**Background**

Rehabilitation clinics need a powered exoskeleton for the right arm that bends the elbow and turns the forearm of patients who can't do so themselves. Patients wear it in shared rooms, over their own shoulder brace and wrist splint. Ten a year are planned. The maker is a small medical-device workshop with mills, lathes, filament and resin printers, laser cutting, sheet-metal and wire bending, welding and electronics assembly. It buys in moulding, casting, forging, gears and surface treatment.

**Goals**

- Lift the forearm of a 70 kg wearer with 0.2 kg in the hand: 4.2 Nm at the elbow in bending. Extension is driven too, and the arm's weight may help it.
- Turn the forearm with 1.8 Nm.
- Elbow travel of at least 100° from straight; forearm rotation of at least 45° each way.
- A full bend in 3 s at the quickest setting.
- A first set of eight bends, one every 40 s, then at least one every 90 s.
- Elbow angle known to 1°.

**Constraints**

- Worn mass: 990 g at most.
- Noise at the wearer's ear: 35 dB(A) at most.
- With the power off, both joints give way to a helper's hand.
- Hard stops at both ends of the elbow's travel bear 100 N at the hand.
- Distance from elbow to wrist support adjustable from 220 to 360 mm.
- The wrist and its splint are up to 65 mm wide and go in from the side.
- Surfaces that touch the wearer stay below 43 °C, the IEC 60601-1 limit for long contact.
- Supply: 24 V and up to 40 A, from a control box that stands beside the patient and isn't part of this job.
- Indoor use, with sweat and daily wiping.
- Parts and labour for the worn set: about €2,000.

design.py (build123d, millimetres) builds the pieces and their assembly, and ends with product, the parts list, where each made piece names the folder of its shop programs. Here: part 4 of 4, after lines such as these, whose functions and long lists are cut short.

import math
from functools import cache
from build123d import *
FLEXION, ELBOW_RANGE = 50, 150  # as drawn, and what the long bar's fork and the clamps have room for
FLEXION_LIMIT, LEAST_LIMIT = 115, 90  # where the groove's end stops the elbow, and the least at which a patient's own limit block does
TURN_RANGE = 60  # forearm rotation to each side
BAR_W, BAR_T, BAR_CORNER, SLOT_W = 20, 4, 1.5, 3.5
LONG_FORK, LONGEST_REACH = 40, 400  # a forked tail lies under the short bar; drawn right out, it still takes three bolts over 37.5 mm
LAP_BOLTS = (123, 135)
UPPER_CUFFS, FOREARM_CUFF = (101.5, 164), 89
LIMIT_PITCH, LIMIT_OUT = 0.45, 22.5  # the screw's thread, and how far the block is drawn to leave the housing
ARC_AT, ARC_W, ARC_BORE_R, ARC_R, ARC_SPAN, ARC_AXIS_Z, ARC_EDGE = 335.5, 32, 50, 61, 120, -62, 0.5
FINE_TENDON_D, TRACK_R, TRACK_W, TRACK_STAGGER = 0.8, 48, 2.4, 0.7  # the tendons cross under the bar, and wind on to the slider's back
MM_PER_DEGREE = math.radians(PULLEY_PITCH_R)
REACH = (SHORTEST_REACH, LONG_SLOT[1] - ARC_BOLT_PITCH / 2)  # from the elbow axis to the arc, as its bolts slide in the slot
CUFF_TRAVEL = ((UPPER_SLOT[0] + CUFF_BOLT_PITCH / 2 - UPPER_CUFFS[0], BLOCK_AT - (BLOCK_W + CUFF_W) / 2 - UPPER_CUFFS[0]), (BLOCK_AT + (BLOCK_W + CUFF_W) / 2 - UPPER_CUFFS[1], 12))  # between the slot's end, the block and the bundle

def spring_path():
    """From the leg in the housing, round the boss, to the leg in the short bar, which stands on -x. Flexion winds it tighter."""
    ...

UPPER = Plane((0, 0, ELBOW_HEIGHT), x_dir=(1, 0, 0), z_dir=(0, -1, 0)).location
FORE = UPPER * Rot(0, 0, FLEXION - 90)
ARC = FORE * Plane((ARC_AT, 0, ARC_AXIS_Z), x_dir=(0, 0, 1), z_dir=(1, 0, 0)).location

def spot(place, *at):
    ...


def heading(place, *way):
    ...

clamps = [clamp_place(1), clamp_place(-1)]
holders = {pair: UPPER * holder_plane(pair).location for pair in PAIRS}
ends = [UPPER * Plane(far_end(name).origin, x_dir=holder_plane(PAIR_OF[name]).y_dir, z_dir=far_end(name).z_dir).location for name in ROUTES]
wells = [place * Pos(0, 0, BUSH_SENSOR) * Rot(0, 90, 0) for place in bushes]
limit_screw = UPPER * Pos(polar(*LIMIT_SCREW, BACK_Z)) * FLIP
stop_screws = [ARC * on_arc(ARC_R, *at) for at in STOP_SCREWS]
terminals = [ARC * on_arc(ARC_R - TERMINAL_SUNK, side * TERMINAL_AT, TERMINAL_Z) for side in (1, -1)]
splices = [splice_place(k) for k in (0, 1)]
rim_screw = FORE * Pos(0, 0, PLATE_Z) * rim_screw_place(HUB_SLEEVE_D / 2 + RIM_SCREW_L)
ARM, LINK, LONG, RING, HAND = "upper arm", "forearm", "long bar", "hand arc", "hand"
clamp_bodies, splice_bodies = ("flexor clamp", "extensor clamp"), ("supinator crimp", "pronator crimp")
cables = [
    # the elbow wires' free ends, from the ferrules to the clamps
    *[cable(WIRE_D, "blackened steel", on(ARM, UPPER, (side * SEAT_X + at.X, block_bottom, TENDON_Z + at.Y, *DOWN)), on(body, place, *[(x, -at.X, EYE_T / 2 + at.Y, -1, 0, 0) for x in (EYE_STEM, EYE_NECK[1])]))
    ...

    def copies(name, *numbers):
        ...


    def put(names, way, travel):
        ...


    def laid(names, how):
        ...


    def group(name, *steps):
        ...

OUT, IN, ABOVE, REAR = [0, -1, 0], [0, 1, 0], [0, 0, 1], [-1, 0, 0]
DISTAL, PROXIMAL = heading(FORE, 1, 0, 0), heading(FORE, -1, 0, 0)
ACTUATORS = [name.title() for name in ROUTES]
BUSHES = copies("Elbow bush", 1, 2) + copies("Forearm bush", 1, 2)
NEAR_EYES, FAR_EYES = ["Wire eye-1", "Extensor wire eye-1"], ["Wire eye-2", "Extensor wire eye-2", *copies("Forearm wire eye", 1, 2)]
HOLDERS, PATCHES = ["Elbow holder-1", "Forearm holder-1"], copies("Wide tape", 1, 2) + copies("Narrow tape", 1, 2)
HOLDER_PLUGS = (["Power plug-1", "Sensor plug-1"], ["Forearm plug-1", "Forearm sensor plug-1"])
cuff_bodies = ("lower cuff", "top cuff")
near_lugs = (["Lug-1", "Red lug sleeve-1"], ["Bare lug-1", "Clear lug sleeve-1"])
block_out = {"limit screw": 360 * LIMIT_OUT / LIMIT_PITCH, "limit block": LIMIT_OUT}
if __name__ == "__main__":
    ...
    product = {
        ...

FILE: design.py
        "joins": [
            *[[f"Upper pad-{n}", f"Upper cuff-{n}", "glue"] for n in (1, 2)], ["Forearm pad-1", "Forearm cuff-1", "glue"], ["Hand pad-1", "Hand slider-1", "glue"], ["Elbow pad-1", "Housing cover-1", "glue"],
            # the straps and the belt are threaded through, and close on themselves by hook and loop
            *[[f"Arm strap-{n}", f"Upper cuff-{n}", "tie"] for n in (1, 2)], ["Hand belt-1", "Hand slider-1", "tie"],
            *[[f"Insert-{n}", "Hand arc-1" if 7 <= n <= 10 else "Elbow housing-1", "glue"] for n in range(1, 12)],
            ["Tendon keeper-1", "Elbow housing-1", "glue"],
            *[[f"Holder insert-{k + 1}", HOLDERS[k // 2], "press"] for k in range(4)],
            *[[plug, holder, "snap"] for holder, names in zip(HOLDERS, HOLDER_PLUGS) for plug in names],
            ["Elbow lead tie-1", "Elbow holder-1", "tie"], ["Forearm lead tie-1", "Forearm holder-1", "tie"],
            ["Encoder magnet-1", "Axle-1", "glue"], ["Encoder socket-1", "Encoder board-1", "solder"],
            ["Encoder plug-1", "Encoder socket-1", "press"],  # by its own friction lock, and it pulls out again
            ["Stop dowel-1", "Short bar-1", "press"],
            *[[f"{name}-{n}", "Hand arc-1", "glue"] for name in ("Rib pin", "Lead terminal") for n in (1, 2)],
            # ferrules, bushes and caps bear on shoulders; the glue only keeps them while a wire is slack
            *[[f"Sheath cap-{n}", "Sheath seat-1", "glue"] for n in (1, 2)],
            *[[f"Ferrule-{k + 1}", f"{name} jacket-1", "glue"] for k, name in enumerate(ACTUATORS[:2])],
            *[[bush, f"{name} jacket-1", "glue"] for bush, name in zip(BUSHES, ACTUATORS)],
            *[[patch, f"{name} jacket-1", "glue"] for patch, name in zip(PATCHES, ACTUATORS)],
            *[[f"Terminal boot-{n}", f"Terminal barrel-{n}", "press"] for n in (1, 2, 3, 4)],
            ["Clear lug sleeve-1", "Bare lug-1", "crimp"],  # shrunk on
            *[["Upper tie-1", f"{name} jacket-1", "tie"] for name in ("Flexor", "Pronator", "Supinator")],
            ["Elbow tie-1", "Short bar-1", "tie"], *[["Hand tie-1", f"Sheath cap-{n}", "tie"] for n in (1, 2)],
            *[[f"Coil tie-{n}", "Outer hose-1", "tie"] for n in (1, 2)],
            *[["Hose tape-1", name, "glue"] for name in ("Outer hose-1", "Flexor jacket-1", "Extensor jacket-1", "Supinator jacket-1")],
            *[[f"{name} tape-1", f"{name} jacket-1", "glue"] for name in ("Flexor", "Extensor")],
        ],
        "joints": [
            # The cuffs and the hand's arc are set for each wearer with their nuts slack, until the hinge lines up with the elbow. The block stays, so that no tendon changes its length.
            *[{"name": body, "type": "slide", "on": ARM, "moves": body, "at": spot(UPPER, 0, y, -BAR_T), "axis": ABOVE, "range": list(travel), "holds_by": [f"Upper cuff-{n}", "Upper bar-1"]}
              for n, body, y, travel in zip((1, 2), cuff_bodies, UPPER_CUFFS, CUFF_TRAVEL)],
            # The groove's end stops the elbow at the end of the wires' 115 degrees, with 17 mm between the cuffs, or 10 with the lower one right down.
            # The limit block shuts the groove's window, and one printed higher stops the elbow earlier. It is changed from the arm's side, by one screw.
            {"name": "limit screw", "type": "screw", "on": ARM, "moves": "limit screw", "at": spot(limit_screw, 0, 0, 0), "axis": IN, "pitch": LIMIT_PITCH, "range": [0, block_out["limit screw"]], "comes_out": True},
            {"name": "limit block", "type": "slide", "on": ARM, "moves": "limit block", "at": spot(limit_screw, 0, 0, 0), "axis": IN, "range": [0, block_out["limit block"]], "comes_out": True,
             "after": {"limit screw": block_out["limit screw"]}, "holds_by": ["Limit screw-1", "Limit block-1"]},
            {"name": "elbow", "type": "hinge", "on": ARM, "moves": LINK, "at": spot(UPPER, 0, 0, 0), "axis": OUT, "range": [-FLEXION, FLEXION_LIMIT - FLEXION]},
            # With the fork drawn right out the arc reaches 400 mm, and the cuff's rear nut is only run down.
            # The white sheaths' free loop takes up small changes; for large ones they are drawn through the wrap, and the ties and the hose's tape are renewed.
            {"name": "forearm length", "type": "slide", "on": LINK, "moves": LONG, "at": spot(FORE, LAP_BOLTS[0], 0, 0), "axis": DISTAL, "range": [0, LONGEST_REACH - REACH[1]], "comes_out": True, "holds_by": ["Long bar-1", "Short bar-1"]},
            {"name": "reach", "type": "slide", "on": LONG, "moves": RING, "at": spot(FORE, ARC_AT, 0, 0), "axis": DISTAL, "range": [r - ARC_AT for r in REACH], "holds_by": ["Hand arc-1", "Long bar-1"]},
            {"name": "rotation", "type": "hinge", "on": RING, "moves": HAND, "at": spot(ARC, 0, 0, 0), "axis": DISTAL, "range": [-TURN_RANGE, TURN_RANGE]},
            *[{"name": body.split()[0], "type": "slide", "on": ARM, "moves": body, "at": spot(place, 0, 0, 0), "axis": heading(place, 1, 0, 0), "slack": True} for body, place in zip(clamp_bodies, clamps)],
            *[{"name": body.split()[0], "type": "slide", "on": RING, "moves": body, "at": spot(place, 0, 0, 0), "axis": heading(place, 0, 0, 1), "slack": True} for body, place in zip(splice_bodies, splices)],
        ],
        "couples": [
            *[{"follows": name, "drive": "elbow", "ratio": side * MM_PER_DEGREE, "cable": True} for side, name in ((1, "flexor"), (-1, "extensor"))],
            *[{"follows": name, "drive": "rotation", "ratio": side * math.radians(TRACK_R), "cable": True} for side, name in ((1, "supinator"), (-1, "pronator"))],
        ],
        "stops": [
            *[{"joint": "elbow", "at": at, "between": ["Stop dowel-1", "Elbow housing-1"]} for at in (-FLEXION, FLEXION_LIMIT - FLEXION)],
            *[{"joint": "rotation", "at": side * TURN_RANGE, "between": ["Hand slider-1", f"Stop screw-{n}"]} for n, side in ((1, 1), (3, -1))],
        ],
        # The ratings are what is left at the joint. A wire pulls 35 N for tens of millions of strokes and 118 N at most, and a cold one holds back 14 N.
        # 4% of the wires' length gives 115 degrees at the elbow, and 50 to each side at the hand.
        "drives": [
            {"joint": "elbow", "by": ["Flexor wires-1", "Wire eye-1"], "rated": 4.2, "peak": 13.5, "speed": 115, "brake": False},
            {"joint": "rotation", "by": ["Wire end-1", "Stop sleeve-1"], "rated": 1.8, "peak": 4, "speed": 85, "brake": False},
        ],
        "tools": [{"on": "Hand slider-1", "at": spot(ARC, 0, 0, 0), "payload_kg": 0.2}],
        "springs": [{"copy": "Torsion spring-1", "from": [ARM, spot(FORE, *(spring_path() @ 0))], "to": [LINK, spot(FORE, *(spring_path() @ 1))]}],
        "cables": cables,
        # The nuts lock themselves, and the screws take a removable threadlocker. The small pulleys' bores are greased.
        "order": [
            {"put": ["Elbow housing-1"]},
            put(copies("Insert", *range(1, 7), 11), IN, 15),
            put(["Bearing outer ring-2", "Bearing inner ring-2"], IN, 25),
            put(["Outer spacer-1", "Inner spacer-1"], IN, 20),
            put(["Bearing outer ring-1", "Bearing inner ring-1"], IN, 15),
            put("Axle-1", IN, 60),
            put("Encoder magnet-1", IN, 12),
            put("Encoder holder-1", IN, 12),
            group("encoder", {"put": ["Encoder board-1"]}, put("Encoder socket-1", OUT, 5), put("Encoder plug-1", REAR, 8)),
            put("@encoder", IN, 12),
            put(copies("Board screw", 1, 2), IN, 14),
            laid("Relief tie-1", "tied"),
            put("Upper bar-1", ABOVE, 38),
            put(copies("Washer", 4, 5), IN, 20),
            put(copies("Bar screw", 1, 2), IN, 25),
            put("Housing cover-1", IN, 6),
            put(copies("Cover screw", 1, 2, 3, 4), IN, 10),
            put("Elbow pad-1", IN, 5),
            put("Bar spacer-1", OUT, 40),
            put("Torsion spring-1", OUT, 55),
            group("short bar", {"put": ["Short bar-1"]}, put("Stop dowel-1", OUT, 16)),
            put("@short bar", OUT, 40),
            put("Hub sleeve-1", OUT, 32),
            put("Moving plate-1", OUT, 35),
            group("pulley", {"put": ["Elbow pulley-1"]}, put("Tendon nipple-1", IN, 12)),
            put("@pulley", OUT, 28),
            put("Axle washer-1", OUT, 15),
            put("Axle nut-1", OUT, 14),
            put("Limit block-1", IN, 26),
            put("Limit screw-1", IN, 10),
            put("Tendon keeper-1", OUT, 42),
            put("Rim screw-1", heading(rim_screw, 0, 0, 1), 28),
            put("Cross block-1", OUT, 5),
            put(copies("Block screw", 1, 2), OUT, 36),
            put(copies("Washer", 2, 3), IN, 8),
            put(copies("Nut", 11, 12), IN, 8),

            put(copies("Ferrule", 1, 2), ABOVE, 18),
            put(copies("Set screw", 1, 2), OUT, 8),
            *[step for n in (1, 2) for step in (
                group(f"cuff {n}", {"put": [f"Upper cuff-{n}"]}, put(f"Cuff plate-{n}", IN, 25), put(copies("Stud", 2 * n - 1, 2 * n), OUT, 18), put(f"Upper pad-{n}", IN, 25), laid(f"Arm strap-{n}", "threaded")), put(f"@cuff {n}", IN, 22))],
            group("forearm cuff", {"put": ["Forearm cuff-1"]}, put("Cuff plate-3", IN, 22), put(copies("Stud", 5, 6), OUT, 20), put("Forearm pad-1", IN, 22)),
            put("Long bar-1", IN, 5),
            put("@forearm cuff", IN, 22),
            put(copies("Slot washer", 10, 11), IN, 5),
            put(copies("Short bolt", 1, 2), IN, 15),
            group("slider", {"put": ["Hand slider-1"]}, laid(copies("Glide tape", 1, 2), "wound"), put(copies("Stop sleeve", 1, 2), DISTAL, 9), laid("Hand belt-1", "threaded"), put("Hand pad-1", IN, 15)),
            group("hand", {"put": ["Hand arc-1"]}, put("Arc plate-1", DISTAL, 32), put(["Stud-7", "Short stud-1"], OUT, 18),
                  put(copies("Rib pulley", 1, 2), IN, 25), put(copies("Rib pin", 1, 2), DISTAL, 32),
                  *[put(f"Insert-{n + 7}", heading(place, 0, 0, 1), 6) for n, place in enumerate(stop_screws)],
                  {"put": ["@slider"], "turn": {"at": spot(ARC, 0, 0, 0), "axis": DISTAL, "angle": 180}, "from": DISTAL, "travel": 40},
                  *[put(f"Stop screw-{n + 1}", heading(place, 0, 0, 1), 10) for n, place in enumerate(stop_screws)],
                  *[step for n, place in zip((1, 2), terminals) for step in (
                      put(f"Lead terminal-{n}", heading(place, 0, 0, 1), 5), put(copies("Lead screw", 2 * n - 1, 2 * n), heading(place, 0, 0, 1), 6))]),
            put("@hand", IN, 20),
            put("Sheath seat-1", OUT, 14),
            put("Pulley sleeve-1", OUT, 12),
            put("Guide pulley-1", OUT, 12),
            put("Guide pulley-2", OUT, 12),
            put([*copies("Slot washer", *range(1, 10)), "Washer-1"], OUT, 16),
            put(copies("Nut", *range(1, 11)), OUT, 16),
            put(copies("Sheath cap", 1, 2), PROXIMAL, 6),
            put(copies("Wire end", 1, 2), PROXIMAL, 25),
            *[laid(names, "threaded") for name in ACTUATORS for names in ([f"{name} jacket-1", f"{name} spiral-1"], f"{name} liner-1")],
            laid("Outer hose-1", "threaded"),
            *[step for k, place in enumerate(holders.values()) for away in [heading(place, 0, 0, 1)] for step in (
                put(BUSHES[2 * k:2 * k + 2], away, 17),
                group(f"holder {k + 1}", {"put": [HOLDERS[k]]}, *[put(f"Holder insert-{n + 1}", heading(wells[n], 0, 0, 1), 6) for n in (2 * k, 2 * k + 1)]), put(f"@holder {k + 1}", away, 40))],
            *[step for k, name in enumerate(ACTUATORS) for away, aside, well in [(heading(ends[k], 0, 0, 1), heading(ends[k], 1, 0, 0), heading(wells[k], 0, 0, 1))] for step in (
                put(f"Barrel ring-{k + 1}", away, 5), put(f"Terminal barrel-{k + 1}", away, 6),
                group(f"adjuster {k + 1}", {"put": [f"Terminal screw-{k + 1}"]}, put(f"Lock nut-{k + 1}", heading(ends[k], 0, 0, -1), 24)), put(f"@adjuster {k + 1}", away, 16), laid(f"{name} wires-1", "threaded"),
                put(FAR_EYES[k], aside, 4), put(f"Wire thermistor-{k + 1}", well, 10), put(f"Sensor cushion-{k + 1}", well, 10), put(f"Sensor screw-{k + 1}", well, 8),
                group(f"lug {k + 2}", {"put": [f"Lug-{k + 2}", f"Red lug sleeve-{k + 2}"]}), put(f"@lug {k + 2}", aside, 4),
                put(copies("Clamp washer", k + 5, k + 9), aside, 4), put(copies("Clamp screw", k + 3, k + 7), aside, 6), laid(f"Terminal boot-{k + 1}", "threaded"))],
            *[step for n in (1, 2) for step in (
                group(f"clamp {n}", {"put": [f"Clamp link-{n}"]}, put([NEAR_EYES[n - 1], f"Tendon eye-{n}"], OUT, 4), put(copies("Clamp washer", n, n + 2), OUT, 4),
                      group(f"near lug {n}", {"put": near_lugs[n - 1][:1]}, laid(near_lugs[n - 1][1], "threaded")) if n == 2 else group(f"near lug {n}", {"put": near_lugs[0]}),
                      put(f"@near lug {n}", OUT, 4), put([f"Lug screw-{n}", f"Clamp screw-{n}"], OUT, 8)), put(f"@clamp {n}", OUT, 15))],
            put(copies("Wire crimp", 1, 2), PROXIMAL, 14),
            put(copies("Thermistor", 1, 2), OUT, 4),
            put(copies("Jacket thermistor", 1, 2, 3, 4), ABOVE, 4),
            put(PATCHES, ABOVE, 4),
            laid(["Flexor tape-1", "Extensor tape-1", "Hose tape-1"], "wound"),
            laid("Spiral wrap-1", "wound"),
            laid(["Upper tie-1", "Sleeve tie-1", "Elbow tie-1", "Hand tie-1", "Coil tie-1", "Coil tie-2"], "tied"),
            *[put(names, heading(place, 0, 0, -1), 26) for names, place in zip(HOLDER_PLUGS, holders.values())],
            laid(["Elbow lead tie-1", "Forearm lead tie-1"], "tied"),
        ],
        "show": [
            {"move": {"elbow": 5 - FLEXION}, "seconds": 1},
            {"move": {"rotation": 50}, "seconds": 0.8},
            {"move": {"elbow": 115 - FLEXION}, "seconds": 1.8},
            {"move": {"rotation": -50}, "seconds": 1.3},
            {"move": {"elbow": 0, "rotation": 0}, "seconds": 1.2},
        ],
        "stands": False,
        "mounted": ["Upper cuff-1", "Upper cuff-2"],  # on the wearer's upper arm
        "spec": {"grams": 990, "volts": 24, "loads": [{"joint": "elbow", "newton_metres": 4.2}, {"joint": "rotation", "newton_metres": 1.8}]},
    }
